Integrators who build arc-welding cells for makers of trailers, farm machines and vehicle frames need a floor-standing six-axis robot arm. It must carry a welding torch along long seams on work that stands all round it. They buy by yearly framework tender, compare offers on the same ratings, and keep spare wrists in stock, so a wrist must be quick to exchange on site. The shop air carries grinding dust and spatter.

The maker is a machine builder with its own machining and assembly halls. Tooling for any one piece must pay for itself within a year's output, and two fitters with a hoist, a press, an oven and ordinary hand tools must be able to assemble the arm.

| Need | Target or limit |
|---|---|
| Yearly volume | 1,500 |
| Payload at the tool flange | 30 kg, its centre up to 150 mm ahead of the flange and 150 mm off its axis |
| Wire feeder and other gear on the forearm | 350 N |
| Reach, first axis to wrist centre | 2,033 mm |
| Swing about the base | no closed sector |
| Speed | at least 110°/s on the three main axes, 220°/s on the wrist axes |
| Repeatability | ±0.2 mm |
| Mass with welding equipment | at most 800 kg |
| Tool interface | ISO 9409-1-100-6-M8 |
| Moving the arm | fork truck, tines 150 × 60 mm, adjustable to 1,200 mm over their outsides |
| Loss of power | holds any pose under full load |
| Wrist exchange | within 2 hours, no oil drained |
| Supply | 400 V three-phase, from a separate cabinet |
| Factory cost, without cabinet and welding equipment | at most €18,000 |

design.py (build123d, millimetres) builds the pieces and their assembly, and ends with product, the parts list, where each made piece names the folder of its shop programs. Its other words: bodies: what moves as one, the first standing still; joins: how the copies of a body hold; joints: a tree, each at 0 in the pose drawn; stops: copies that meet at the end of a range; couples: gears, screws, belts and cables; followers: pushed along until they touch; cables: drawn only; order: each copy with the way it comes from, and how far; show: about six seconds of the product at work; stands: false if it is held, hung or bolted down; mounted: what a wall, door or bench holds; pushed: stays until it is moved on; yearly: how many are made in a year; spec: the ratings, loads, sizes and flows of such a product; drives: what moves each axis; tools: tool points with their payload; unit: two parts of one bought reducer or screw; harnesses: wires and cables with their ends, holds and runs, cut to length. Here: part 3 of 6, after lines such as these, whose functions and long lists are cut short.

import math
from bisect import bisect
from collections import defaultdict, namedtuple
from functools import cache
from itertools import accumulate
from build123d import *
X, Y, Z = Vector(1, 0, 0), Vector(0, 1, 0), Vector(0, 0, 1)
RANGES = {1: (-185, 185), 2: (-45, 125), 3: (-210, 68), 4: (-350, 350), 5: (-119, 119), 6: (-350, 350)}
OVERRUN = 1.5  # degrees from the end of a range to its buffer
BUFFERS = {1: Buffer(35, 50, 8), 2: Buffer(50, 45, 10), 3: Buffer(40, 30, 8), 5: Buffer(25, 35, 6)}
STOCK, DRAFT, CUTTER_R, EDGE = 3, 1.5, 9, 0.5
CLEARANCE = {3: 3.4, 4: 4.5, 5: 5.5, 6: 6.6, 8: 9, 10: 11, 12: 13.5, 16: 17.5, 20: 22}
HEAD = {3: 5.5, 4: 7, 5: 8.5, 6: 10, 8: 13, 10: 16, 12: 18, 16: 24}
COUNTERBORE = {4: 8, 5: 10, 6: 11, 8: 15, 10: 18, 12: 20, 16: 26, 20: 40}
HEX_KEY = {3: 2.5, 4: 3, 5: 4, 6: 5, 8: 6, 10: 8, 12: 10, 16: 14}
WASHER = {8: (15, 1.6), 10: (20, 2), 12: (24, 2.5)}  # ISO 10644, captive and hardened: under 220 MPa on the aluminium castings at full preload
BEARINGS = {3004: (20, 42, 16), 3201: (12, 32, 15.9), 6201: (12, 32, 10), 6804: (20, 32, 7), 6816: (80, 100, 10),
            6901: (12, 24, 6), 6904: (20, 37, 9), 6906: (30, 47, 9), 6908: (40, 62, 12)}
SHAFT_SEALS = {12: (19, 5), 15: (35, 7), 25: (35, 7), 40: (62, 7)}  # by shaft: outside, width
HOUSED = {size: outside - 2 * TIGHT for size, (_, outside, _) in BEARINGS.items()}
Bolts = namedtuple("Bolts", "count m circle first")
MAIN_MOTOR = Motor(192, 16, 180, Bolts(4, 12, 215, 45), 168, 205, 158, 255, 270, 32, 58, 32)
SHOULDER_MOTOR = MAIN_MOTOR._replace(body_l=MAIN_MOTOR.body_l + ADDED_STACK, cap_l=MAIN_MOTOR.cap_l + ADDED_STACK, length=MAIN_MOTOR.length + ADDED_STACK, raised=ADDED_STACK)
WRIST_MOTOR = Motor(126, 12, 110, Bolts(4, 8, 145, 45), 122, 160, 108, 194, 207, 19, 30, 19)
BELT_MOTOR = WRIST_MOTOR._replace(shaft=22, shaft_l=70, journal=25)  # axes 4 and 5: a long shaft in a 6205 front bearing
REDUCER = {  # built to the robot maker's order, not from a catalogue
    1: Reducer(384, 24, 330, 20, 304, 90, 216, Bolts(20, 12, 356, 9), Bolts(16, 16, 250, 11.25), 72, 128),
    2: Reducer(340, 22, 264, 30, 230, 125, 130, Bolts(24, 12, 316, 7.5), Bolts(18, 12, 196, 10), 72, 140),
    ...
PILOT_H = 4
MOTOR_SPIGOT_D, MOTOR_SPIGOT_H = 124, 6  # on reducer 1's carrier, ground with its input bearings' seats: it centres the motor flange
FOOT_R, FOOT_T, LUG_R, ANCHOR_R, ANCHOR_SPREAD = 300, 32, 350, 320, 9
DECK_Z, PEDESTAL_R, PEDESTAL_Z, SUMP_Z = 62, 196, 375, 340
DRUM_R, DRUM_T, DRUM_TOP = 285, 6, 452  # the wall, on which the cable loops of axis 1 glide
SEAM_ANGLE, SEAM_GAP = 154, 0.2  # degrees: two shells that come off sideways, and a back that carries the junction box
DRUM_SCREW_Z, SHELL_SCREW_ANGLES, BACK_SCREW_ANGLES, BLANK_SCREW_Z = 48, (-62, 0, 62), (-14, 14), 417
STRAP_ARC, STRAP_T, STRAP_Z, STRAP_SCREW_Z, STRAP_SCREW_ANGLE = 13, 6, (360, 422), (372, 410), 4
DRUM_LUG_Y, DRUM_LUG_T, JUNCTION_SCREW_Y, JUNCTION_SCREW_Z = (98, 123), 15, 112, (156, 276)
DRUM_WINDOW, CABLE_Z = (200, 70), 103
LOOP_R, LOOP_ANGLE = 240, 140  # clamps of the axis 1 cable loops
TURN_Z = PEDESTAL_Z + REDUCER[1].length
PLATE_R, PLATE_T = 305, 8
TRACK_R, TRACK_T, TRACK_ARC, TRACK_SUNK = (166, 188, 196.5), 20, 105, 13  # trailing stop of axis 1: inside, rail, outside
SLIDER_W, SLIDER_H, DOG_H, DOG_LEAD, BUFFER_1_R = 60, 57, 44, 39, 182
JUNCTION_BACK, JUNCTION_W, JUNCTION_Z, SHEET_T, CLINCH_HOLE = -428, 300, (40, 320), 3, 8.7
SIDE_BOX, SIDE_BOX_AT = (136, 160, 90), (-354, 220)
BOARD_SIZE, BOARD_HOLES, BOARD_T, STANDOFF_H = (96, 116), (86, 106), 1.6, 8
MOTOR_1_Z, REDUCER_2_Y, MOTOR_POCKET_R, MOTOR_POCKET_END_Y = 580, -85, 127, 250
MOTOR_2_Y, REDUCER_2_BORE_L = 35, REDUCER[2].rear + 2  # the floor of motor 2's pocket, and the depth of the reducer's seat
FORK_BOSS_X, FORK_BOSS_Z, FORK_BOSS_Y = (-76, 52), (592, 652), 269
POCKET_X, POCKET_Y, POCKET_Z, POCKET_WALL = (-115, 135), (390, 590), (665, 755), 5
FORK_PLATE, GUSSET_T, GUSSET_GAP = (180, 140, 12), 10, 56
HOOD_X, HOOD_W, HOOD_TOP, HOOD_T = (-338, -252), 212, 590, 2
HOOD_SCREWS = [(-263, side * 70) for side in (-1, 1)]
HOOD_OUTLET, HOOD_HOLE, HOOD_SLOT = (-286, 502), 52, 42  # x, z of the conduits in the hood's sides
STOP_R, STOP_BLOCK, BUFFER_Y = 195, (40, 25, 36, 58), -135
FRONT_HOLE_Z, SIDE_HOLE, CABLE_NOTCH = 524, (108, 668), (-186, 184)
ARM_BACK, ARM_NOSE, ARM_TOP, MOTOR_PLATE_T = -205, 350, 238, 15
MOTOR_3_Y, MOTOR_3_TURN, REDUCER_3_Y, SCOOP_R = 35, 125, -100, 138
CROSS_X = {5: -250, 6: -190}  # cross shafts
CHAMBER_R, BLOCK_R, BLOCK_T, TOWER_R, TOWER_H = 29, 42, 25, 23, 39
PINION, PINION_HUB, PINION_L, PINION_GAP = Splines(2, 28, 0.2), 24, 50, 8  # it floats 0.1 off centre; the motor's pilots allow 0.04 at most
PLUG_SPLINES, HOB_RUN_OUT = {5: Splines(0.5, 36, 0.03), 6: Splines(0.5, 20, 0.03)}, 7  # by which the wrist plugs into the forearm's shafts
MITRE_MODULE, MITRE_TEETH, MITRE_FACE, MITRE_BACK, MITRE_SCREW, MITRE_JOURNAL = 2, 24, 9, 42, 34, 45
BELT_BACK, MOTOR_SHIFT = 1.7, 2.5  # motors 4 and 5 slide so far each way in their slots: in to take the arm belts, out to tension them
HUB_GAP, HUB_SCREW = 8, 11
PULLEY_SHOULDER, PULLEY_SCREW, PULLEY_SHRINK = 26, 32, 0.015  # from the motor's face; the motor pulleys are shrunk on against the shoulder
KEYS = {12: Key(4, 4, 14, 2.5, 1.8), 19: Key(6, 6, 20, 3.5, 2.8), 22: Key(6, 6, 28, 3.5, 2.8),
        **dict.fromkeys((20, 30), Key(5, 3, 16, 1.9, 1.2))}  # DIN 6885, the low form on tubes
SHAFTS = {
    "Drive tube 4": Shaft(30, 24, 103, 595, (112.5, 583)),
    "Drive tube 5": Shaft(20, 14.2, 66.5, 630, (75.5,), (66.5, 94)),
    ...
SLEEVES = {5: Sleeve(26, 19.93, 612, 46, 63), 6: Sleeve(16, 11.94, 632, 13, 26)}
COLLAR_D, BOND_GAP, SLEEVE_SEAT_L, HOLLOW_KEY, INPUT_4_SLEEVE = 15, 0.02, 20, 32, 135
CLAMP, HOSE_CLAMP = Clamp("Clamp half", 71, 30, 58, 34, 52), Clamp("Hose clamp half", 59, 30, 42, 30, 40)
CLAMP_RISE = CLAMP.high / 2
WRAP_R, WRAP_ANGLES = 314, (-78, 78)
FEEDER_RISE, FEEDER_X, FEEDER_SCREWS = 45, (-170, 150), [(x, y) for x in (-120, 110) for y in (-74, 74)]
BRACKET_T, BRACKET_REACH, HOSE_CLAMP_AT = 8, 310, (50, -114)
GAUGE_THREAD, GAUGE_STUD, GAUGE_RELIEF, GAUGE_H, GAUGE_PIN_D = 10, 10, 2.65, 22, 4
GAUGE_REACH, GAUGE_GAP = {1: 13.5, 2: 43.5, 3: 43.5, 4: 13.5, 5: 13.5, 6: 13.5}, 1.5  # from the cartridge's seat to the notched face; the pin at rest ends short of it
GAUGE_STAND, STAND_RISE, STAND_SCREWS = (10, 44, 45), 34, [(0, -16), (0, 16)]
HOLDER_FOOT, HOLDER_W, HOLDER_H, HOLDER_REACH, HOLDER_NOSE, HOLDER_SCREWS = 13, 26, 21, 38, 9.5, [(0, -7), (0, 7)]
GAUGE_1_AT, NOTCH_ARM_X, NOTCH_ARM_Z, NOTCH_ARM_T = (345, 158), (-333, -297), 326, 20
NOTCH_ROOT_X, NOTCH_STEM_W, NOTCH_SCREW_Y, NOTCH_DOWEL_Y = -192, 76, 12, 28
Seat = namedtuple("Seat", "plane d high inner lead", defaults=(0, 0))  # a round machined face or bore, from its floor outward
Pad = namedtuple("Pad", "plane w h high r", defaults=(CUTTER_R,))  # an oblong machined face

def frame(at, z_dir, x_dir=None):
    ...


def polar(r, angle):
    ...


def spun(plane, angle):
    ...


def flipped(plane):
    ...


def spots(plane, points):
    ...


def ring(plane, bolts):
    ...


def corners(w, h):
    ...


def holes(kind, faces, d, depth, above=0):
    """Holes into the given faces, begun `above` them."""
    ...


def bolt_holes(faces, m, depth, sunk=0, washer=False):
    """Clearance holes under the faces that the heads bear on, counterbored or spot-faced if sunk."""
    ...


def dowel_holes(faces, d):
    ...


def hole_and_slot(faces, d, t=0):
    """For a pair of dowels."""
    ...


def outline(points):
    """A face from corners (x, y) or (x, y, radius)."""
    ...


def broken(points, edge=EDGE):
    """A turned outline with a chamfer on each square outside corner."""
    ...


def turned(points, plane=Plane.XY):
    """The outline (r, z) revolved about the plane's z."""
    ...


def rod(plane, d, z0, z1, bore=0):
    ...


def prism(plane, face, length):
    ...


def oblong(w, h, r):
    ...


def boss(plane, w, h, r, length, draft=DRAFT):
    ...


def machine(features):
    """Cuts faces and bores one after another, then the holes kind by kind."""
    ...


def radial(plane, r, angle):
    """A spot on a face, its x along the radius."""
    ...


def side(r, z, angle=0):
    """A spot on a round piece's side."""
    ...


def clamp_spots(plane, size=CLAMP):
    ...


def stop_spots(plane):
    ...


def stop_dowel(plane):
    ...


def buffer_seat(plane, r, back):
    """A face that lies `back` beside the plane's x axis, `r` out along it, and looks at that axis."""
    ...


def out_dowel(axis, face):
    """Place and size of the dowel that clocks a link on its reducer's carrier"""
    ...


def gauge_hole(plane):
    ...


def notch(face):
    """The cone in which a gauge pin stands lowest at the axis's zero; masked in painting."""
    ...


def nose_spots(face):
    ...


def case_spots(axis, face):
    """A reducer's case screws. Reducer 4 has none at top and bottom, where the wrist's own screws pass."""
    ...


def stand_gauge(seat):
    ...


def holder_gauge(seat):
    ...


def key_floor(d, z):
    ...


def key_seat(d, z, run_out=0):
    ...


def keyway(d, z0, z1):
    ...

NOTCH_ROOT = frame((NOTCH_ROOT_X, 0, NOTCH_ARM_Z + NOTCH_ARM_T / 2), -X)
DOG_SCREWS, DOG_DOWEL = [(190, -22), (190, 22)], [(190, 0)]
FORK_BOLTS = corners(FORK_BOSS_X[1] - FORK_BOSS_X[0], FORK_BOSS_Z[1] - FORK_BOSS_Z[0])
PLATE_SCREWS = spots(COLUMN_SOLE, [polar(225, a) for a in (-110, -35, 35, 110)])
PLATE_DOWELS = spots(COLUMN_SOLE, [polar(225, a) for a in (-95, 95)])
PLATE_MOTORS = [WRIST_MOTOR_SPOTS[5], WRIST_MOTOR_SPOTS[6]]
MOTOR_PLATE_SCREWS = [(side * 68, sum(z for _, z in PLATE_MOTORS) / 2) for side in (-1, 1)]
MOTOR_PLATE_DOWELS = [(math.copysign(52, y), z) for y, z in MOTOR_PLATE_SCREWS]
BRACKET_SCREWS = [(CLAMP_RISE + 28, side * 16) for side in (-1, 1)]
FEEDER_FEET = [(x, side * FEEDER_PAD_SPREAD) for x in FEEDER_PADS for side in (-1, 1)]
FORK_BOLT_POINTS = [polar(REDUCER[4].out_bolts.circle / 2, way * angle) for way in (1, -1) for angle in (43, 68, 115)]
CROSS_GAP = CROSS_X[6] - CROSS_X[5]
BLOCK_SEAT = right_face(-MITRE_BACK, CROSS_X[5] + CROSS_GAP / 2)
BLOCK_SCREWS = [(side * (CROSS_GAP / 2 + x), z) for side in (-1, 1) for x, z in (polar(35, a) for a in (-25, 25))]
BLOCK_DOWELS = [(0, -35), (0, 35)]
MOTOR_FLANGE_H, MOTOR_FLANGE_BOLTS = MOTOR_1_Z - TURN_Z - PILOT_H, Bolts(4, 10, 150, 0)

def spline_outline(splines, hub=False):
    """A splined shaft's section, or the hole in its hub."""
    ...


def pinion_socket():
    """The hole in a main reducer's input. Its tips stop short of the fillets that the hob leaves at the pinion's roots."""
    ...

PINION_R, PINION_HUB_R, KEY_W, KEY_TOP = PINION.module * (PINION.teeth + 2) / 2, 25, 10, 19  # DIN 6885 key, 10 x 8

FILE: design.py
# ======== Shafts
# The three long shafts stay in the forearm. Each is located by a ball bearing at its rear, and is free to grow at the front, where the wrist plugs in:
# reducer 4 on the key of tube 4, the wrist's own tube 5 and shaft 6 in splined sleeves.
def shaft_outline(name, stock=0):
    """With `stock` on what is ground after hardening."""
    shaft = SHAFTS[name]
    r, flank = shaft.d / 2, [(shaft.d / 2, shaft.start)]
    if shaft.collar:
        r, journal = r - 0.01, r + shaft.tight + stock
        on_collar = not shaft.land or shaft.land[1] == shaft.collar
        collar = COLLAR_D / 2 + stock * on_collar
        land = [(r, shaft.seat[0])] if on_collar or not stock else [(r, shaft.land[0]), (r + stock, shaft.land[0] + 0.2), (r + stock, shaft.seat[0])]
        flank = [(r, shaft.start), *land, (journal, shaft.seat[0] + 0.2), (journal, shaft.seat[1]), (collar, shaft.seat[1]), (collar, shaft.collar), (r, shaft.collar)]
    elif shaft.seat:
        flank = [(r - BOND_GAP, shaft.start), (r - BOND_GAP, shaft.seat[1]), (r, shaft.seat[1] + 0.2),
                 (r, shaft.end - SLEEVE_SEAT_L - 0.2), (r - BOND_GAP, shaft.end - SLEEVE_SEAT_L)]
        r -= BOND_GAP
    elif shaft.splines:
        (module, teeth, _), end = PLUG_SPLINES[shaft.splines[0]], shaft.splines[1] + HOB_RUN_OUT
        tip, r = module * (teeth / 2 + 1), r + stock
        flank = [(tip, shaft.start), (tip, end), (r, end + 1.5)]  # a lead-in for seal, needles and bush
    return broken([(shaft.bore / 2, shaft.start), *flank, (r, shaft.end), (shaft.bore / 2, shaft.end)], 0.3)


def key_seats(name):
    """A seat at the very end runs out there, so that its key can be pushed in last."""
    shaft = SHAFTS[name]
    return [key_seat(shaft.d, z, 3 * (z - shaft.start < KEYS[shaft.d].length / 2 + 0.5)) for z in shaft.keys]


def end_holes(name):
    shaft = SHAFTS[name]
    return holes("tap", [frame(Z * (shaft.end if way > 0 else shaft.start), Z * way) for way in shaft.tapped], 5, 12)


def spline_neck(name):
    """Diameter, start and end of the neck into which the hob runs out."""
    axis, end = SHAFTS[name].splines
    return PLUG_SPLINES[axis].module * (PLUG_SPLINES[axis].teeth - 2.8), end, end + HOB_RUN_OUT


def keyed_shaft(name):
    with BuildPart() as part:
        add(turned(shaft_outline(name)))
        machine(key_seats(name) + end_holes(name))
        if SHAFTS[name].splines:
            (axis, end), (neck, *between) = SHAFTS[name].splines, spline_neck(name)
            add(rod(Plane.XY, SHAFTS[name].d + 2, *between, neck), mode=Mode.SUBTRACT)
            with BuildSketch(Plane.XY.offset(end)):
                Circle(SHAFTS[name].d)
                add(spline_outline(PLUG_SPLINES[axis]), mode=Mode.SUBTRACT)
            extrude(amount=SHAFTS[name].start - end, mode=Mode.SUBTRACT)
    return part.part


def make_drive_tube_4():
    return keyed_shaft("Drive tube 4")


def make_drive_tube_5():
    return keyed_shaft("Drive tube 5")


def make_drive_shaft_6():
    return keyed_shaft("Drive shaft 6")


def make_wrist_tube_5():
    return keyed_shaft("Wrist tube 5")


def make_wrist_shaft_6():
    return keyed_shaft("Wrist shaft 6")


def sleeve_outline(axis, stock=0):
    (d, bore, _, seat, length), (module, teeth, _) = SLEEVES[axis], PLUG_SPLINES[axis]
    r, tips = bore / 2 - stock, module * (teeth / 2 - 1)
    return broken([(r, 0), (d / 2, 0), (d / 2, length), (tips, length), (tips, seat), (r, seat)])


def spline_sleeve(axis):
    with BuildPart() as part:
        add(turned(sleeve_outline(axis)))
        extrude(spline_outline(PLUG_SPLINES[axis], True), SLEEVES[axis].length, mode=Mode.SUBTRACT)
    return part.part


def make_spline_sleeve_5():
    return spline_sleeve(5)


def make_spline_sleeve_6():
    return spline_sleeve(6)


def make_cross_shaft_5():
    return keyed_shaft("Cross shaft 5")


def make_cross_shaft_6():
    return keyed_shaft("Cross shaft 6")


def make_through_shaft():
    return keyed_shaft("Through shaft")


def make_input_shaft():
    return keyed_shaft("Input shaft")


# ======== Milled pieces
BLOCK_SCREW_SEATS = spots(Plane.XY.offset(BLOCK_T - 5.5), BLOCK_SCREWS)
BLOCK_BORES = {axis: frame(X * (x - BLOCK_SEAT.origin.X), Z) for axis, x in CROSS_X.items()}
BLOCK_TOPS, CROSS_BEARINGS = {5: TOWER_H, 6: BLOCK_T}, {5: 6201, 6: 3201}
BLOCK_SEAL_Z = {axis: top - SHAFT_SEALS[15][1] for axis, top in BLOCK_TOPS.items()}
TOWER_SEAT_Z = SHAFTS["Cross shaft 5"].seat[1] - BEARINGS[6201][2] - MITRE_BACK
BEARING_BLOCK_CUTS = [
    *[cut for axis, foot in BLOCK_BORES.items() for size in [CROSS_BEARINGS[axis]] for cut in (
        Seat(foot.offset(BLOCK_SEAL_Z[axis]), *SHAFT_SEALS[15], 0, EDGE),
        Seat(foot.offset(BEARINGS[size][2] - 2), BEARINGS[size][1] - 4, BLOCK_SEAL_Z[axis] - BEARINGS[size][2] + 2),
        Seat(flipped(foot.offset(BEARINGS[size][2])), HOUSED[size], BEARINGS[size][2], 0, EDGE))],
    Seat(BLOCK_BORES[5].offset(TOWER_SEAT_Z), HOUSED[6201], BLOCK_SEAL_Z[5] - TOWER_SEAT_Z),
    *bolt_holes(BLOCK_SCREW_SEATS, 5, BLOCK_T - 4.5, 5.5),
    *hole_and_slot(spots(flipped(Plane.XY), BLOCK_DOWELS), 6),
]


def block_outline():
    return oblong(CROSS_GAP + 2 * BLOCK_R, 2 * BLOCK_R, BLOCK_R)


@cache
def make_bearing_block():
    with BuildPart() as part:
        extrude(block_outline(), BLOCK_T)
        add(rod(BLOCK_BORES[5], 2 * TOWER_R, BLOCK_T, TOWER_H))
        machine(BEARING_BLOCK_CUTS)
    return part.part


STOP_FOOT, STOP_UPRIGHT, STOP_GRIP = 22, 17, 10
STOP_BLOCK_CUTS = [Pad(frame((STOP_BLOCK[1] - STOP_UPRIGHT - 30, 0, STOP_FOOT), Z), 60, 60, STOP_BLOCK[3] - STOP_FOOT),
                   *bolt_holes(stop_spots(Plane.XY.offset(STOP_GRIP)), 10, STOP_GRIP + 1, STOP_BLOCK[3] - STOP_GRIP), *dowel_holes(stop_dowel(flipped(Plane.XY)), 12)]


def stop_outline():
    back, front, width, _ = STOP_BLOCK
    return Pos((front - back) / 2, 0) * oblong(back + front, width, 2)


@cache
def make_stop_block():
    with BuildPart() as part:
        extrude(stop_outline(), STOP_BLOCK[3])
        machine(STOP_BLOCK_CUTS)
    return part.part


# Trailing stop of axis 1, inside the drum. Toward each end of the range the column's dog pushes the slider along its track, on reducer 1's flange,
# until the slider meets the track's end. Origins on the axis
SLIDER_TRAVEL = RANGES[1][1] + OVERRUN + DOG_LEAD - 180
TRACK_SCREW_SEATS = [radial(Plane.XY.offset(TRACK_T - TRACK_SUNK), REDUCER[1].case_bolts.circle / 2, way * angle) for way in (1, -1) for angle in (63, 81, 99)]
TRACK_DOWELS = [polar(REDUCER[1].case_bolts.circle / 2, way * 72) for way in (1, -1)]
TRACK_HOLES = bolt_holes(TRACK_SCREW_SEATS, 12, TRACK_T - TRACK_SUNK + 1, TRACK_SUNK) + hole_and_slot(spots(Plane.XY.offset(TRACK_T), TRACK_DOWELS), 12, TRACK_T)
DOG_FACES = [buffer_seat(spun(Plane.XY.offset(27), way * DOG_LEAD), BUFFER_1_R, -way * (SLIDER_W / 2 + BUFFERS[1].high)) for way in (1, -1)]
DOG_SCREW_SEATS = spots(Plane.XY.offset(DOG_H - 17), DOG_SCREWS)
DOG_HOLES = [*bolt_holes(DOG_SCREW_SEATS, 16, DOG_H - 16, 17), *dowel_holes(spots(flipped(Plane.XY), DOG_DOWEL), 12), *holes("tap", DOG_FACES, BUFFERS[1].stud, 14)]

def stop_track_blank():
    inside, rail, outside = TRACK_R
    slot = [tuple(Vector(r, SLIDER_W / 2).rotate(Axis.Z, SLIDER_TRAVEL))[:2] for r in (100, 400)]
    with BuildSketch() as way:
        add(outline(slot + [(x, -y) for x, y in reversed(slot)]))
        Circle(rail, mode=Mode.INTERSECT)
    with BuildSketch() as sketch:
        Circle(outside)
        Circle(inside, mode=Mode.SUBTRACT)
        add(way.sketch, mode=Mode.SUBTRACT)
        add(outline([(0, 0), polar(400, TRACK_ARC), (-400, 0), polar(400, -TRACK_ARC)]), mode=Mode.SUBTRACT)
    return sketch.face()


def make_stop_track():
    with BuildPart() as part:
        extrude(stop_track_blank(), TRACK_T)
        machine(TRACK_HOLES)
    return part.part


def slider_outline(outside):
    with BuildSketch() as sketch:
        Circle(outside - 0.5)
        Circle(REDUCER[1].body / 2 + 0.3, mode=Mode.SUBTRACT)
        Rectangle(outside, SLIDER_W, align=(Align.MIN, Align.CENTER), mode=Mode.INTERSECT)
        fillet(sketch.vertices(), 1)
    return sketch.face()


def make_stop_slider():
    with BuildPart() as part:
        extrude(slider_outline(TRACK_R[1]), TRACK_T + 1)
        extrude(Plane.XY.offset(TRACK_T + 1) * slider_outline(TRACK_R[2]), SLIDER_H - TRACK_T - 1)
    return part.part


def dog_outline():
    half = [(*tuple(DOG_FACES[0].origin + Vector(polar(along, DOG_LEAD)))[:2], 2) for along in (-26, 22)]
    return outline(half + [(x, -y, r) for x, y, r in reversed(half)])


def make_stop_dog():
    with BuildPart() as part:
        extrude(dog_outline(), DOG_H)
        machine(DOG_HOLES)
    return part.part


# Carriers of the gauge cartridges: a stand at axes 2 and 3, a holder at axes 4 and 6
STAND_SCREW_SEATS = spots(Plane.XY.offset(GAUGE_STAND[2]), STAND_SCREWS)
STAND_HOLES = bolt_holes(STAND_SCREW_SEATS, 5, GAUGE_STAND[2] + 1) + gauge_hole(stand_gauge(Plane.XY))
HOLDER_L, HOLDER_SCREW_SEATS = HOLDER_FOOT / 2 + HOLDER_REACH + HOLDER_NOSE, spots(Plane.XY.offset(HOLDER_H - 8), HOLDER_SCREWS)
HOLDER_CUTS = [Pad(frame((HOLDER_FOOT / 2 + 32, 0, HOLDER_H - GAUGE_STUD), -Z), 64, HOLDER_W + 20, HOLDER_H - GAUGE_STUD),
               *bolt_holes(HOLDER_SCREW_SEATS, 4, HOLDER_H - 7, 8), *gauge_hole(holder_gauge(Plane.XY))]


@cache
def make_gauge_stand():
    with BuildPart() as part:
        Box(*GAUGE_STAND, align=(Align.CENTER, Align.CENTER, Align.MIN))
        machine(STAND_HOLES)
    return part.part


def holder_outline():
    return Pos((HOLDER_L - HOLDER_FOOT) / 2, 0) * oblong(HOLDER_L, HOLDER_W, 3)


@cache
def make_gauge_holder():
    with BuildPart() as part:
        extrude(holder_outline(), HOLDER_H)
        machine(HOLDER_CUTS)
    return part.part


# Notch bracket: origin on axis 1, level with its underside
NOTCH_POST_D, NOTCH_POST_H, NOTCH_SPIGOT = 22, TURN_Z - GAUGE_REACH[1] - NOTCH_ARM_Z - NOTCH_ARM_T, (12, 18)
NOTCH_POST_SEAT, NOTCH_STEM_L = radial(Plane.XY.offset(NOTCH_ARM_T), *GAUGE_1_AT), NOTCH_ROOT_X - NOTCH_ARM_X[0]
STEP_SEAT, STEP_SCREWS = frame((sum(NOTCH_ARM_X) / 2, 25, NOTCH_ARM_T), Z, -X), [(0, -53), (0, 53)]
NOTCH_SOLE, NOTCH_HEADS = frame((NOTCH_ROOT_X, 0, NOTCH_ARM_T / 2), X), frame((NOTCH_ARM_X[0], 0, NOTCH_ARM_T / 2), -X)
NOTCH_BRACKET_CUTS = [Pad(NOTCH_SOLE, NOTCH_STEM_W + 20, NOTCH_ARM_T + 12, STOCK), *hole_and_slot(spots(NOTCH_SOLE, [(-NOTCH_DOWEL_Y, 0), (NOTCH_DOWEL_Y, 0)]), 6),
                      *bolt_holes([s for face in (NOTCH_SOLE, NOTCH_HEADS) for s in spots(face, [(-NOTCH_SCREW_Y, 0), (NOTCH_SCREW_Y, 0)])], 8, NOTCH_STEM_L / 2 + 1),
                      *holes("ream", [NOTCH_POST_SEAT], NOTCH_SPIGOT[0], NOTCH_ARM_T + 2), *holes("tap", spots(STEP_SEAT, STEP_SCREWS), 6, 10)]


def notch_bracket_blank():
    (back, front), root, half, (x, y) = NOTCH_ARM_X, NOTCH_ROOT_X + 2, NOTCH_STEM_W / 2, polar(*GAUGE_1_AT)
    return outline([(root, -half), (root, half), (front, half, 10), (front, y + 18, 18), (x - 18, y + 18, 18), (x - 18, y - 15, 10), (back, y - 30, 10), (back, -half, 5)])


def make_notch_bracket():
    with BuildPart() as part:
        extrude(notch_bracket_blank(), NOTCH_ARM_T)
        machine(NOTCH_BRACKET_CUTS)
    return part.part


NOTCH_POST = broken([(0, -NOTCH_SPIGOT[1]), (NOTCH_SPIGOT[0] / 2 + 0.015, -NOTCH_SPIGOT[1]), (NOTCH_SPIGOT[0] / 2 + 0.015, 0), (NOTCH_POST_D / 2, 0),
                     (NOTCH_POST_D / 2, NOTCH_POST_H), (0, NOTCH_POST_H)])
NOTCH_POST_HOLES = notch(Plane.XY.offset(NOTCH_POST_H))


def make_notch_post():
    with BuildPart() as part:
        add(turned(NOTCH_POST))
        machine(NOTCH_POST_HOLES)
    return part.part


PILOT_PLAY = (2 * MOTOR_SHIFT, 0.04)
MOTOR_PLATE_BORES = [Seat(face.offset(-0.5), WRIST_MOTOR.pilot + play, MOTOR_PLATE_T + 0.5, 74 + play, 1) for face, play in zip(spots(Plane.XY, PLATE_MOTORS), PILOT_PLAY)]
MOTOR_PLATE_SEATS = spots(Plane.XY.offset(8), MOTOR_PLATE_SCREWS)
MOTOR_PLATE_HOLES = [*bolt_holes([s for face in spots(Plane.XY.offset(MOTOR_PLATE_T), PLATE_MOTORS) for s in ring(face, WRIST_MOTOR.bolts)], 8, MOTOR_PLATE_T + 1),
                     *bolt_holes(MOTOR_PLATE_SEATS, 6, 9, MOTOR_PLATE_T - 8), *hole_and_slot(spots(Plane.XY.offset(MOTOR_PLATE_T), MOTOR_PLATE_DOWELS), 6, MOTOR_PLATE_T)]


def motor_plate_blank():
    (_, low), (_, top) = PLATE_MOTORS
    with BuildSketch() as sketch:
        with Locations((0, (low + top) / 2)):
            RectangleRounded(WRIST_MOTOR.flange + 10, top - low + WRIST_MOTOR.flange + 10, 12)
            SlotOverall(154, 26)
        for at, play in zip(PLATE_MOTORS, PILOT_PLAY):
            with Locations(at):
                Circle((WRIST_MOTOR.pilot + play) / 2 - 1, mode=Mode.SUBTRACT)
    return sketch.face()


@cache
def make_motor_plate():
    with BuildPart() as part:
        extrude(motor_plate_blank(), MOTOR_PLATE_T)
        machine(MOTOR_PLATE_BORES + MOTOR_PLATE_HOLES)
    return part.part


BOX_WALL, BOX_WINDOW, BOX_FEET, LID_SCREWS = 5, (96, 96), corners(70, 122), corners(SIDE_BOX[0] - 17, SIDE_BOX[1] - 17)
BOX_SOCKET = frame((1.8 - SIDE_BOX[0] / 2, 0, 40), -X)
SOCKET_CUTOUT, SOCKET_SCREWS = (112, 35), corners(130, 32)  # heavy-duty housing, size 24 B
SIDE_BOX_CUTS = [Pad(Plane.XY.offset(SIDE_BOX[2]), SIDE_BOX[0] + 20, SIDE_BOX[1] + 20, STOCK + 1), *holes("tap", spots(Plane.XY.offset(SIDE_BOX[2]), LID_SCREWS), 5, 12),
                 *bolt_holes(spots(Plane.XY.offset(BOX_WALL), BOX_FEET), 6, BOX_WALL + 1)]
DATA_SOCKET_CUTS = holes("flat", [BOX_SOCKET], 30, 0, 2) + holes("tap", [BOX_SOCKET], 20, 9)
MOTOR_SOCKET_CUTS = [Pad(BOX_SOCKET, SIDE_BOX[1] + 20, 50, 2), Pad(BOX_SOCKET.offset(-10), *SOCKET_CUTOUT, 10, 5), *holes("tap", spots(BOX_SOCKET, SOCKET_SCREWS), 4, 8)]
BOX_RIM = flipped(Plane.XY.offset(SIDE_BOX[2] + STOCK))


def side_box_body():
    with BuildPart() as part:
        extrude(BOX_RIM * oblong(*SIDE_BOX[:2], 10), SIDE_BOX[2] + STOCK, taper=1.2)
    return part.part


def side_box_room():
    x, y = SIDE_BOX[0] / 2 - BOX_WALL, SIDE_BOX[1] / 2 - BOX_WALL
    corner = [(x, y - 20, 8), (x - 20, y, 8)]
    half = corner + [(-a, b, r) for a, b, r in reversed(corner)]
    with BuildPart() as part:
        extrude(BOX_RIM * outline(half + [(-a, -b, r) for a, b, r in half]), SIDE_BOX[2] + STOCK - BOX_WALL, taper=DRAFT)
        fillet(part.edges().group_by(Axis.Z)[0], 3)
        add(boss(flipped(Plane.XY.offset(BOX_WALL)), *BOX_WINDOW, 12, BOX_WALL + 15))
    return part.part


def side_box(socket_cuts):
    with BuildPart() as part:
        add(side_box_body())
        add(side_box_room(), mode=Mode.SUBTRACT)
        machine(SIDE_BOX_CUTS + socket_cuts)
    return part.part


def make_motor_box():
    return side_box(MOTOR_SOCKET_CUTS)


def make_board_box():
    return side_box(DATA_SOCKET_CUTS)


# ======== Sheet metal
# A strip is bent along `path`, its mid line in x and z, and is `width` wide along y. A cut-out is (face, w, h, corner radius).
# `nuts` are the faces behind which an M6 clinch nut sits; `drilled` holes are made after bending.
Strip = namedtuple("Strip", "path t width cutouts nuts drilled", defaults=((), ()))


def rounds(faces, d):
    return [(face, d, d, d / 2) for face in faces]


def cutout_face(w, h, r):
    return Face(Wire.make_circle(r)) if w == h == 2 * r else oblong(w, h, r)


def bend_radius(t):
    """Inside radius after DIN 6935: one thickness in sheet, more in plate."""
    return t if t <= 6 else 1.5 * t


def strip_section(path, t):
    points = [Vector(p) for p in path]
    lefts = [Z.cross(b - a).normalized() * (t / 2) for a, b in zip(points, points[1:])]
    sides = []
    for way in (1, -1):
        bends = [(*tuple(p + (m + n) * way)[:2], bend_radius(t) + (0 if m.cross(n).Z * way > 0 else t)) for p, m, n in zip(points[1:], lefts, lefts[1:])]
        sides += [tuple(points[0] + lefts[0] * way)[:2], *bends, tuple(points[-1] + lefts[-1] * way)[:2]][::way]
    return outline(sides)


def strip_rim(name, body):
    """The four cut faces of a strip: its sides, then its ends."""
    path = STRIPS[name].path
    return [*body.faces().filter_by(Axis.Y), *[body.faces().sort_by_distance((x, 0, z))[0] for x, z in (path[0], path[-1])]]


def bent_strip(name, edge=0):
    strip = STRIPS[name]
    with BuildPart() as part:
        extrude(Plane.XZ * strip_section(strip.path, strip.t), strip.width / 2, both=True)
        if edge:
            chamfer([e for face in strip_rim(name, part) for e in face.edges()], edge)
        for face, *size in strip.cutouts + rounds(strip.nuts, CLINCH_HOLE):
            extrude(face * cutout_face(*size), -strip.t, mode=Mode.SUBTRACT)
        machine(strip.drilled)
    return part.part


# Junction frame: origin in the middle of its back, on the drum; z points away from the drum and y up
JUNCTION_D, JUNCTION_H, JUNCTION_MID, HALF_T = -JUNCTION_BACK - DRUM_R, JUNCTION_Z[1] - JUNCTION_Z[0], sum(JUNCTION_Z) / 2, SHEET_T / 2
JUNCTION_LID, JUNCTION_OPENING, GASKET_T, FRAME_EARTH = (JUNCTION_H - 12, JUNCTION_W - 8, 8), (JUNCTION_H - 64, JUNCTION_W - 60, 6), 2, frame((80, 0, SHEET_T), Z)
JUNCTION_LID_SCREWS = [(i * (JUNCTION_LID[0] / 2 - 12), j * (JUNCTION_LID[1] / 2 - 12)) for i in (-1, 0, 1) for j in (-1, 0, 1) if i or j]
ENTRY, ENTRY_SCREWS = (232, 45, 14), corners(218, 44)  # one half of the cable entry
ENTRY_CONDUITS, ENTRY_EARTHS = [{way: frame((-way * x, 0, ENTRY[2] / 2), (way * lean, 0, 1)) for way in (1, -1)} for x, lean in ((40, 0.55), (8, 0))]
JUNCTION_SCREWS = spots(Plane.XY.offset(SHEET_T), [(way * JUNCTION_SCREW_Y, z - JUNCTION_MID) for way in (-1, 1) for z in JUNCTION_SCREW_Z])
WINDOW_SEAT = frame((0, CABLE_Z - JUNCTION_MID, SHEET_T), Z)
SIDE_BOX_SEATS = [frame((way * JUNCTION_W / 2, SIDE_BOX_AT[1] - JUNCTION_MID, -SIDE_BOX_AT[0] - DRUM_R), X * way, -Z) for way in (-1, 1)]
FRAME_SIDE_SCREWS = [frame((way * JUNCTION_W / 2, up * (JUNCTION_H / 2 - 14), out), X * way) for way in (-1, 1) for up, out in ((1, 24), (1, JUNCTION_D - 20), (-1, 24))]  # spare threads, closed
FRAME_HALF = [(JUNCTION_W / 2 - HALF_T, HALF_T), (JUNCTION_W / 2 - HALF_T, JUNCTION_D - SHEET_T)]
FRAME_CORNERS = [frame((x, y, JUNCTION_D - SHEET_T), X * math.copysign(1, x)) for x, y in corners(JUNCTION_W, JUNCTION_H - 2 * SHEET_T)]  # notched for the cover's bends
# Junction cover, welded to the frame all round: origin in the middle of its outer face; x points up
COVER_HALF = [(JUNCTION_H / 2 - HALF_T, -HALF_T), (JUNCTION_H / 2 - HALF_T, 1 - JUNCTION_D)]
FEEDER_MID, FEEDER_HALF = sum(FEEDER_X) / 2, [(50, 2), (50, FEEDER_RISE - 2), (102, FEEDER_RISE - 2)]
FEEDER_CLAMP_SEAT = frame((-HOSE_CLAMP_AT[1], HOSE_CLAMP_AT[0] - FEEDER_MID, FEEDER_RISE), Z)
BRACKET_CLAMPS = [frame((CLAMP_RISE, 0, 190), -X), frame((CLAMP_RISE + BRACKET_T, 0, BRACKET_REACH - 20), X)]


def both_sides(half):
    return [(-x, z) for x, z in reversed(half)] + half


STRIPS = {
    "Junction frame": Strip(both_sides(FRAME_HALF), SHEET_T, JUNCTION_H - 2 * SHEET_T,
                            [(WINDOW_SEAT, DRUM_WINDOW[0] - 30, DRUM_WINDOW[1] - 10, 15), *rounds(JUNCTION_SCREWS, CLEARANCE[6] + 0.4), *[(seat, *BOX_WINDOW, 12) for seat in SIDE_BOX_SEATS],
                             *[(corner, 2 * SHEET_T, 2 * SHEET_T, 2) for corner in FRAME_CORNERS]],
                            [*[s for seat in SIDE_BOX_SEATS for s in spots(seat, BOX_FEET)], *spots(WINDOW_SEAT, ENTRY_SCREWS), FRAME_EARTH, *FRAME_SIDE_SCREWS]),
    "Junction cover": Strip(both_sides(COVER_HALF), SHEET_T, JUNCTION_W, [(Plane.XY, *JUNCTION_OPENING)], spots(Plane.XY, JUNCTION_LID_SCREWS)),
    "Gauge bracket": Strip([(-14, HALF_T), (28, HALF_T), (28, 54 - HALF_T), (98, 54 - HALF_T)], SHEET_T, 130, rounds(spots(Plane.XY.offset(SHEET_T), STEP_SCREWS), CLEARANCE[6])),
    "Feeder bracket": Strip(both_sides(FEEDER_HALF)[:-1] + [(34 - HOSE_CLAMP_AT[1], FEEDER_RISE - 2)], 4, FEEDER_X[1] - FEEDER_X[0], rounds(spots(frame((0, -FEEDER_MID, 4), Z, Y), FEEDER_FEET), CLEARANCE[8]),
                            spots(frame((0, -FEEDER_MID, FEEDER_RISE), Z, Y), FEEDER_SCREWS) + clamp_spots(FEEDER_CLAMP_SEAT, HOSE_CLAMP)),
    "Cable bracket": Strip([(CLAMP_RISE + BRACKET_T / 2, BRACKET_REACH), (CLAMP_RISE + BRACKET_T / 2, BRACKET_T / 2), (CLAMP_RISE + 42, BRACKET_T / 2)], BRACKET_T, 78, [],
                           drilled=bolt_holes(spots(Plane.XY.offset(BRACKET_T), BRACKET_SCREWS), 8, BRACKET_T + 1) + holes("tap", [s for seat in BRACKET_CLAMPS for s in clamp_spots(seat)], 6, BRACKET_T + 3)),
}


def make_junction_frame():
    return bent_strip("Junction frame")


def make_junction_cover():
    return bent_strip("Junction cover")


def make_gauge_bracket():
    return bent_strip("Gauge bracket")


def make_feeder_bracket():
    return bent_strip("Feeder bracket", EDGE)


def make_cable_bracket():
    return bent_strip("Cable bracket", EDGE)


# Cable hood: origin on its rear face's top edge; z points forward and y up
HOOD_D, HOOD_H, HOOD_SLOT_AT = HOOD_X[1] - HOOD_X[0], HOOD_TOP - TURN_Z - 3, (HOOD_OUTLET[1] - HOOD_TOP, HOOD_OUTLET[0] - HOOD_X[0])
HOOD_SCREW_SEATS = [frame((y, 0, x - HOOD_X[0]), Y) for x, y in HOOD_SCREWS]


def make_cable_hood():
    t, mid = HOOD_T, HOOD_T / 2
    with BuildPart() as part:
        extrude(Plane.XZ.offset(2 * t + 1) * strip_section(both_sides([(HOOD_W / 2 - mid, mid), (HOOD_W / 2 - mid, HOOD_D)]), t), HOOD_H - 2 * t - 1)
        extrude(Plane.YZ * strip_section([(-20, mid), (-mid, mid), (-mid, HOOD_D)], t), HOOD_W / 2 - 2 * t - 1, both=True)
        # Holes for the collars, with slots that come down over the conduits
        with BuildSketch(Plane.YZ), Locations(HOOD_SLOT_AT):
            Circle(HOOD_HOLE / 2)
            Rectangle(HOOD_H, HOOD_SLOT, align=(Align.MAX, Align.CENTER))
        extrude(amount=HOOD_W, both=True, mode=Mode.SUBTRACT)
        machine(bolt_holes(HOOD_SCREW_SEATS, 6, t))
    return part.part


# The drum's rolled plates: each runs clockwise from the x axis through `arc` degrees
Curved = namedtuple("Curved", "r t arc heights drilled")


def drum_plate(angle, foot_screws, spare_threads=()):
    arc, edge = angle - SEAM_GAP, angle / 2 - STRAP_SCREW_ANGLE
    screw_spots = [(a, DRUM_SCREW_Z) for a in foot_screws] + [(a, z) for a in (-edge, edge) for z in STRAP_SCREW_Z]
    return Curved(DRUM_R, DRUM_T, arc, (FOOT_T, DRUM_TOP), holes("clear", [side(DRUM_R, z, a - arc / 2) for a, z in screw_spots], 7, DRUM_T + 1)
                  + holes("tap", [side(DRUM_R, z, -arc / 2) for z in spare_threads], 6, DRUM_T + 2.5))


def strap_spots(r, middle):
    return [side(r, z, middle + way * STRAP_SCREW_ANGLE) for way in (-1, 1) for z in STRAP_SCREW_Z]


CURVED = {
    "Drum shell": drum_plate(SEAM_ANGLE, SHELL_SCREW_ANGLES, [BLANK_SCREW_Z]),
    "Drum back": drum_plate(360 - 2 * SEAM_ANGLE, BACK_SCREW_ANGLES),
    "Drum strap": Curved(DRUM_R - DRUM_T, STRAP_T, STRAP_ARC, STRAP_Z, holes("tap", strap_spots(DRUM_R - DRUM_T, -STRAP_ARC / 2), 6, STRAP_T + 2.5)),
}
DRUM_WINDOWS = [(*DRUM_WINDOW, CABLE_Z), (NOTCH_STEM_W + 6, NOTCH_ARM_T + 5, NOTCH_ROOT.origin.Z)]  # width, height, level


def curved_plate(name, windows=()):
    r, t, arc, (low, high), drilled = CURVED[name]
    with BuildPart() as part:
        revolve(Plane.XZ * outline([(r - t, low), (r, low), (r, high), (r - t, high)]), Axis((0, 0, 0), -Z), arc)
        for w, h, z in windows:
            # It is cut in the flat, so its sides are radial
            half = math.degrees(w / 2 / (r - t / 2))
            extrude(Plane.XY.offset(z) * outline([(0, 0), polar(400, -arc / 2 - half), polar(400, -arc / 2 + half)]), h / 2, both=True, mode=Mode.SUBTRACT)
        machine(drilled)
    return part.part


@cache
def make_drum_shell():
    return curved_plate("Drum shell")


def make_drum_back():
    return curved_plate("Drum back", DRUM_WINDOWS)


@cache
def make_drum_strap():
    return curved_plate("Drum strap")


DRUM_LUG_TAP = holes("tap", [frame((-DRUM_R, JUNCTION_SCREW_Y, DRUM_LUG_T / 2), -X)], 6, 12)


def drum_lug_blank():
    """The wedge between the drum and the junction frame's flat back."""
    inner, outer = DRUM_LUG_Y
    with BuildSketch() as sketch:
        add(outline([(-DRUM_R, inner), (0, inner), (0, outer), (-DRUM_R, outer)]))
        Circle(DRUM_R, mode=Mode.SUBTRACT)
    return sketch.face()


@cache
def make_drum_lug():
    with BuildPart() as part:
        extrude(drum_lug_blank(), DRUM_LUG_T)
        machine(DRUM_LUG_TAP)
    return part.part


UPPER_LOOP_SEATS = [flipped(radial(Plane.XY, LOOP_R - STRAP_T, way * LOOP_ANGLE)) for way in (1, -1)]
WRAP_SEATS = [radial(Plane.XY.offset(PLATE_T), WRAP_R, angle) for angle in WRAP_ANGLES]
GAUGE_1 = radial(Plane.XY.offset(PLATE_T), *GAUGE_1_AT)
TURN_PLATE_HOLES = [*holes("tap", [s for seat in UPPER_LOOP_SEATS + WRAP_SEATS for s in clamp_spots(seat)], 6, PLATE_T + 3), *gauge_hole(GAUGE_1),
                    *hole_and_slot(spots(Plane.XY.offset(PLATE_T), [(s.origin.X, s.origin.Y) for s in PLATE_DOWELS]), 6, PLATE_T)]


def turn_plate_blank():
    with BuildSketch() as sketch:
        Circle(PLATE_R)
        for seat, w, h in [(seat, 90, 46) for seat in WRAP_SEATS] + [(spots(GAUGE_1, [(-25, 0)])[0], 86, 44)]:
            with Locations(seat.offset(-PLATE_T).location):
                RectangleRounded(w, h, 12)
        Circle(REDUCER[1].body / 2 + 4, mode=Mode.SUBTRACT)
        dog = dog_outline().bounding_box()
        add(Pos(dog.max.X - 48, 0) * oblong(100, dog.size.Y + 6, 4), mode=Mode.SUBTRACT)
        front, half = CABLE_NOTCH[0], CABLE_NOTCH[1] / 2 + 8
        add(outline([(front, half, 15), (-255, half, 15), (-277, 0, 200), (-255, -half, 15), (front, -half, 15)]), mode=Mode.SUBTRACT)
        with Locations(*[(s.origin.X, s.origin.Y) for s in PLATE_SCREWS]):
            Circle(CLEARANCE[8] / 2, mode=Mode.SUBTRACT)
    return sketch.face()


def make_turn_plate():
    with BuildPart() as part:
        extrude(turn_plate_blank(), PLATE_T)
        chamfer([edge for face in part.faces().filter_by(Plane.XY) for edge in face.outer_wire().edges()], EDGE)
        machine(TURN_PLATE_HOLES)
    return part.part


# ======== Fork-lift pockets: origin in the middle of the four bolts
POCKET_OUT, POCKET_UP = POCKET_Y[0] - FORK_BOSS_Y, sum(POCKET_Z) / 2 - sum(FORK_BOSS_Z) / 2
POCKET_SIZE, POCKET_CORNER = [b - a for a, b in (POCKET_Y, POCKET_Z, POCKET_X)], 10
POCKET_CLAMP_SEAT = spun(frame((POCKET_SIZE[0] / 2, 16, 25 - POCKET_SIZE[2] / 2), X, Z), 45)  # on the wall toward the column, aimed over the gussets at the link arm's holder
POCKET_TAPS = holes("tap", clamp_spots(POCKET_CLAMP_SEAT, HOSE_CLAMP), 6, POCKET_WALL + 3)


def pocket_plate_blank():
    with BuildSketch() as sketch:
        with Locations((0, 14)):
            RectangleRounded(*FORK_PLATE[:2], 10)
        with Locations(*FORK_BOLTS):
            Circle(CLEARANCE[16] / 2, mode=Mode.SUBTRACT)
    return sketch.face()


@cache
def make_pocket_plate():
    with BuildPart() as part:
        extrude(pocket_plate_blank(), FORK_PLATE[2])
    return part.part


def gusset_blank():
    return outline([(FORK_PLATE[2], -40), (POCKET_OUT, POCKET_UP - 35), (POCKET_OUT, POCKET_UP + 35), (FORK_PLATE[2], 72)])


@cache
def make_pocket_gusset():
    with BuildPart() as part:
        extrude(gusset_blank(), GUSSET_T)
    return part.part


@cache
def make_fork_pocket():
    w, h, length = POCKET_SIZE
    with BuildPart() as part:
        with BuildSketch():
            RectangleRounded(w, h, POCKET_CORNER)
            RectangleRounded(w - 2 * POCKET_WALL, h - 2 * POCKET_WALL, POCKET_CORNER - POCKET_WALL, mode=Mode.SUBTRACT)
        extrude(amount=length / 2, both=True)
        machine(POCKET_TAPS)
    return part.part


# ======== Lids of the junction box and the side boxes
def junction_lid_blank(opening):
    with BuildSketch() as sketch:
        RectangleRounded(*JUNCTION_LID)
        with Locations(*JUNCTION_LID_SCREWS):
            Circle(CLEARANCE[6] / 2, mode=Mode.SUBTRACT)
        if opening:
            RectangleRounded(*JUNCTION_OPENING, mode=Mode.SUBTRACT)
    return sketch.face()


def make_junction_lid():
    with BuildPart() as part:
        extrude(junction_lid_blank(False), SHEET_T)
    return part.part


def make_junction_gasket():
    with BuildPart() as part:
        extrude(junction_lid_blank(True), GASKET_T)
    return part.part


def lid_blank(standoffs):
    with BuildSketch() as sketch:
        RectangleRounded(*SIDE_BOX[:2], 10)
        with Locations(*LID_SCREWS):
            Circle(CLEARANCE[5] / 2, mode=Mode.SUBTRACT)
        if standoffs:
            with Locations(*corners(*BOARD_HOLES)):
                Circle(2.1, mode=Mode.SUBTRACT)
    return sketch.face()


def make_board_lid():
    with BuildPart() as part:
        extrude(lid_blank(True), SHEET_T)
    return part.part


def make_plain_lid():
    with BuildPart() as part:
        extrude(lid_blank(False), SHEET_T)
    return part.part


# ======== Bought: servomotors. Origin on the mounting face, the shaft along +z
def motor_sockets(motor):
    """Where the power plug and the resolver plug are screwed on."""
    shift = 0 if motor in (MAIN_MOTOR, SHOULDER_MOTOR) else 17
    return [frame((-shift, motor.body / 2, 28 - motor.body_l), Y), frame((shift, motor.body / 2, -(motor.body_l + motor.cap_l) / 2), Y)]


def motor_layers(motor):
    """(diameter, z0, z1) of stator, brake and resolver."""
    return (motor.body - 24, 50 - motor.body_l, -motor.flange_t - 12), (motor.body - 36, 10 - motor.body_l, 38 - motor.body_l), (56, 8 - motor.cap_l, -motor.body_l - 4)


def hexagon(across):
    return outline([polar(across / math.sqrt(3), 60 * k) for k in range(6)])


def octagon(width, corner, r=4):
    a, b = width / 2, width / 2 - corner
    return outline([(x, y, r) for x, y in ((a, -b), (a, b), (b, a), (-b, a), (-a, b), (-a, -b), (-b, -a), (b, -a))])


@cache
def make_motor_case(motor):
    grip = motor.flange_t + motor.raised
    with BuildPart() as part:
        extrude(octagon(motor.body, motor.body / 6), -motor.body_l)
        with PolarLocations(motor.bolts.circle / 2, 4, 45):
            Cylinder(HEAD[motor.bolts.m] / 2 + 5, 2 * motor.body_l, mode=Mode.SUBTRACT)
        with BuildSketch():
            Rectangle(motor.flange, motor.flange)
            Circle(motor.bolts.circle / 2 + motor.bolts.m + 3, mode=Mode.INTERSECT)
        extrude(amount=-grip)
        add(prism(Plane.XY.offset(-motor.cap_l), octagon(motor.cap, motor.cap / 5.4, 8), motor.cap_l - motor.body_l))
        chamfer(part.edges().group_by(Axis.Z)[0], 3)
        add(turned(broken([(0, -motor.length), (17, -motor.length), (17, -motor.cap_l + 2), (0, -motor.cap_l + 2)], 2)))
        add(turned([(0, 0), (motor.pilot / 2, 0), (motor.pilot / 2, PILOT_H - EDGE), (motor.pilot / 2 - EDGE, PILOT_H), (0, PILOT_H)]))
        # Seams of the end shields
        for z in (-grip - 22, 52 - motor.body_l):
            with BuildSketch(Plane.XY.offset(z)):
                Rectangle(motor.flange + 2, motor.flange + 2)
                add(octagon(motor.body - 2.4, motor.body / 6), mode=Mode.SUBTRACT)
            extrude(amount=1.5, mode=Mode.SUBTRACT)
        for socket in motor_sockets(motor):
            add(turned([(0, -18), (14, -18), (14, 0), (11.5, 0), (11.5, 8), (0, 8)], socket))
        add([rod(Plane.XY, *layer) for layer in motor_layers(motor)], mode=Mode.SUBTRACT)
        add(rod(Plane.XY, motor.journal + 0.1, 5 - motor.cap_l, PILOT_H), mode=Mode.SUBTRACT)
        # Flutes along the stator, and the four screws of the end cap
        with Locations((0, 0, (34 - grip - motor.body_l) / 2 - 1)), PolarLocations(motor.body / 2, 4), GridLocations(0, motor.body / 6, 1, 3):
            Box(2, 3, motor.body_l - grip - 84, mode=Mode.SUBTRACT)
        for head in ring(flipped(Plane.XY).offset(motor.cap_l), Bolts(4, 4, motor.cap - 6, 45)):
            add(rod(head, 10, -3, 1, HEAD[4]), mode=Mode.SUBTRACT)
            add(prism(head, hexagon(HEX_KEY[4]), -2), mode=Mode.SUBTRACT)
        slot = 2 * MOTOR_SHIFT * (motor is BELT_MOTOR)
        for spot in ring(Plane.XY, motor.bolts):
            hole = CLEARANCE[motor.bolts.m]
            add(prism(spot, cutout_face(hole + slot, hole, hole / 2), -grip), mode=Mode.SUBTRACT)
    return part.part


@cache
def make_motor_rotor(motor):
    d, z0, z1 = motor_layers(motor)[0]
    with BuildPart() as part:
        add(turned(broken([(0, 6 - motor.cap_l), (motor.shaft / 2, 6 - motor.cap_l), (motor.shaft / 2, motor.shaft_l), (0, motor.shaft_l)])))
        add(rod(Plane.XY, 0.55 * d, z0 + 0.1, z1 - 0.1))
        if motor is BELT_MOTOR:
            add(rod(Plane.XY, motor.journal, 7 - motor.cap_l, PULLEY_SHOULDER))
        if motor in (MAIN_MOTOR, SHOULDER_MOTOR):
            extrude(side(KEY_TOP, motor.shaft_l / 2 + 2) * oblong(45, KEY_W - 0.02, KEY_W / 2 - 0.01), -8)
        else:
            key, start = KEYS[motor.shaft], PULLEY_SHOULDER + 1 if motor is BELT_MOTOR else HUB_GAP
            extrude(key_floor(motor.shaft, start + key.length / 2) * oblong(key.length, key.w - 0.02, key.w / 2 - 0.01), key.h)
    return part.part


@cache
def make_motor_ring(motor, layer):
    """Layer 0 is the stator, 1 the holding brake, 2 the resolver."""
    d, z0, z1 = motor_layers(motor)[layer]
    with BuildPart() as part:
        add(rod(Plane.XY, d, z0, z1, motor.journal + 1 if layer else 0.55 * d + 1.5))
    return part.part


PLUG_EXIT = frame((78, 0, 21), X)


@cache
def make_motor_plug():
    with BuildPart() as part:
        add(turned(broken([(0, 0), (14, 0), (14, 36), (0, 36)], 2)))
        add(turned([(0, -72), (11, -72), (11, -56), (13.5, -56), (13.5, -38), (12, -38), (12, -14), (13, -14), (13, -3), (9, 0), (0, 0)], PLUG_EXIT))
        add(rod(Plane.XY, 23, 0, 10), mode=Mode.SUBTRACT)
    return part.part


# ======== Bought: cycloidal reducers. Origin on the case's rear flange face, the output along +z
def reducer_layout(axis):
    """Radii of the bearing seats, and heights of the two bearings and the lip seal."""
    unit = REDUCER[axis]
    total = unit.rear + unit.length
    at = lambda share: round(share * total) - unit.rear
    return round(0.46 * unit.carrier), round((unit.carrier + unit.body) / 4), (at(0.08), at(0.22)), (at(0.48), at(0.48) + at(0.22) - at(0.08)), (unit.length - 12, unit.length - 5)


def out_bolt_spots(axis, face):
    return spots(face, FORK_BOLT_POINTS) if axis == 4 else ring(face, REDUCER[axis].out_bolts)


def carrier_holes(axis):
    unit, face = REDUCER[axis], Plane.XY.offset(REDUCER[axis].length)
    if axis == 5:
        return bolt_holes(out_bolt_spots(axis, face), 8, unit.rear + unit.length)
    taps = holes("tap", out_bolt_spots(axis, face), unit.out_bolts.m, 1.5 * unit.out_bolts.m + 5)
    if axis == 1:
        return taps + holes("tap", ring(face.offset(PILOT_H), MOTOR_FLANGE_BOLTS), 10, 18)
    spot, d = out_dowel(axis, face)
    return taps + dowel_holes([spot], d)


# Reducer 1's flange carries the stop track; the screws that don't hold the track are sunk
TRACK_SEAT = spun(Plane.XY.offset(REDUCER[1].flange_t), 180)
SUNK_SCREWS_1 = [spot for spot in ring(TRACK_SEAT.offset(-TRACK_SUNK), REDUCER[1].case_bolts)
                 if all((TRACK_SEAT.from_local_coords(seat.origin) - spot.origin).cross(Z).length > 1 for seat in TRACK_SCREW_SEATS)]
# The heads of the wrist's screws are sunk in reducer 4's flange, under the fork's collar
NOSE_SCREW_SUNK = 8
NOSE_SCREW_SEATS = nose_spots(Plane.XY.offset(REDUCER[4].flange_t - NOSE_SCREW_SUNK))

@cache
def make_reducer_case(axis):
    unit, (inner, outer, rear, front, seal) = REDUCER[axis], reducer_layout(axis)
    r, flange = unit.body / 2, unit.flange / 2
    with BuildPart() as part:
        add(turned(broken([(outer, -unit.rear), (r, -unit.rear), (r, 0), (flange, 0), (flange, unit.flange_t), (r, unit.flange_t), (r, seal[1]), (outer, seal[1]),
                           (outer, front[0]), (inner + 3, front[0]), (inner + 3, rear[1]), (outer, rear[1])], 1)))
        add(rod(Plane.XY, unit.body + 2, -5.4, -2.6, unit.body - 3.2), mode=Mode.SUBTRACT)
        machine(bolt_holes(case_spots(axis, Plane.XY.offset(unit.flange_t)), unit.case_bolts.m, unit.flange_t))
        if axis == 4:
            machine(bolt_holes(NOSE_SCREW_SEATS, 8, unit.flange_t, NOSE_SCREW_SUNK))
        if axis == 1:
            machine(holes("flat", SUNK_SCREWS_1, COUNTERBORE[12], 0, TRACK_SUNK) + dowel_holes(spots(TRACK_SEAT, TRACK_DOWELS), 12))
    return part.part


# Where each main motor's face lies on its reducer's axis; motor 1 stands on the output side
MOTOR_AT = {1: flipped(Plane.XY.offset(MOTOR_1_Z - PEDESTAL_Z)), 2: Plane.XY.offset(REDUCER_2_Y - MOTOR_2_Y), 3: Plane.XY.offset(REDUCER_3_Y - MOTOR_3_Y)}
NEEDLE_CUP, NEEDLE_CUP_AT = (20, 26, 16), -10  # HK 2016 2RS in reducer 4's input: the rear bearing of the wrist's tube 5


def input_outline(axis, play=0):
    unit = REDUCER[axis]
    r, z0, z1 = unit.input / 2 + play, -unit.rear - play, unit.length - 14 + play
    if axis == 4:
        z0 = -INPUT_4_SLEEVE
    if axis in MOTOR_AT:
        mouth = MOTOR_AT[axis].offset(PINION_GAP + PINION_HUB).origin.Z
        z0, z1 = (-10 - play, mouth) if axis == 1 else (mouth, z1)
    return [(0, z0), (r, z0), (r, 2 - play), (r + 4, 2 - play), (r + 4, 9 + play), (r, 9 + play), (r, z1), (0, z1)]


@cache
def make_reducer_carrier(axis):
    unit, (inner, _, rear, front, _) = REDUCER[axis], reducer_layout(axis)
    r = unit.carrier / 2
    with BuildPart() as part:
        add(turned(broken([(0, -unit.rear), (r, -unit.rear), (r, rear[0] - 0.05), (inner - 0.03, rear[0] - 0.05), (inner - 0.03, front[1] + 0.05), (r, front[1] + 0.05), (r, unit.length),
                           (unit.pilot / 2, unit.length), (unit.pilot / 2, unit.length + PILOT_H), (0, unit.length + PILOT_H)])))
        if axis == 1:
            add(rod(Plane.XY.offset(unit.length + PILOT_H), MOTOR_SPIGOT_D, 0, MOTOR_SPIGOT_H))
        add(turned(input_outline(axis, 0.05)), mode=Mode.SUBTRACT)
        if axis in (4, 5):
            Hole(SHAFTS["Wrist tube 5" if axis == 4 else "Through shaft"].d / 2 + 1)
        machine(carrier_holes(axis))
    return part.part


@cache
def make_reducer_input(axis):
    with BuildPart() as part:
        add(turned(broken(input_outline(axis))))
        if axis in MOTOR_AT:
            add(prism(MOTOR_AT[axis], pinion_socket(), PINION_GAP + PINION_L + 2), mode=Mode.SUBTRACT)
        else:
            d, z0, z1 = (30, -INPUT_4_SLEEVE, 40 - INPUT_4_SLEEVE) if axis == 4 else (12, -50, 50)
            add([rod(Plane.XY, d + 0.02, z0, 50), keyway(d, z0, z1)], mode=Mode.SUBTRACT)
        if axis == 4:
            add(rod(Plane.XY.offset(NEEDLE_CUP_AT), 32, 0, NEEDLE_CUP[2], NEEDLE_CUP[1]))
    return part.part


def make_needle_cup():
    bore, outside, width = NEEDLE_CUP
    with BuildPart() as part:
        add(rod(Plane.XY, outside, 0, width, bore + 0.03))  # without needles
    return part.part


@cache
def make_reducer_bearing(axis):
    inner, outer, rear, _, _ = reducer_layout(axis)
    with BuildPart() as part:
        add(rod(Plane.XY, 2 * outer, 0, rear[1] - rear[0], 2 * inner))
    return part.part


@cache
def make_reducer_seal(axis):
    _, outer, _, _, (z0, z1) = reducer_layout(axis)
    lip = REDUCER[axis].carrier / 2 - 0.9
    with BuildPart() as part:
        add(turned([(lip, z0 + 1), (lip + 2, z0), (outer, z0), (outer, z1), (lip + 1, z1), (lip, z0 + 2)]))
    return part.part


@cache
def make_shaft_seal(shaft, outside, width):
    """DIN 3760 form A; the lip is drawn at its free size."""
    lip, r = shaft / 2 - 0.3, outside / 2 + 0.05
    with BuildPart() as part:
        add(turned([(lip, width / 2 - 0.5), (lip + 1.2, 0), (r, 0), (r, width), (lip + 1.2, width), (lip, width / 2 + 0.5)]))
    return part.part


@cache
def make_reducer_o_ring(axis):
    with BuildPart() as part:
        with BuildSketch(Plane.XZ):
            with Locations((REDUCER[axis].body / 2 - 0.6, -4)):
                Circle(1)
        revolve(axis=Axis.Z)
    return part.part


# ======== Bought: standard parts
def hex_socket(z, across, depth):
    add(prism(Plane.XY.offset(z), hexagon(across), -depth), mode=Mode.SUBTRACT)


@cache
def make_screw(m, length):
    with BuildPart() as part:
        add(turned([(0, -length), (m / 2, -length), (m / 2, 0), (HEAD[m] / 2, 0), (HEAD[m] / 2, 0.9 * m), (HEAD[m] / 2 - 0.1 * m, m), (0, m)]))
        hex_socket(m, HEX_KEY[m], 0.55 * m)
    return part.part


@cache
def make_washer_screw(m, length):
    """The origin lies under the washer."""
    across, thick = WASHER[m]
    with BuildPart() as part:
        add(Pos(Z=thick) * make_screw(m, length))
        add(rod(Plane.XY, across, 0, thick))
    return part.part


@cache
def make_end_screw():
    with BuildPart() as part:
        add(turned([(0, -10), (2.5, -10), (2.5, 0), (8, 0), (8, 1.2), (4.75, 1.2), (4.75, 1.8), (2.6, 3.9), (0, 3.9)]))
        hex_socket(3.9, 3, 2)
    return part.part


SET_SCREW_L = 6
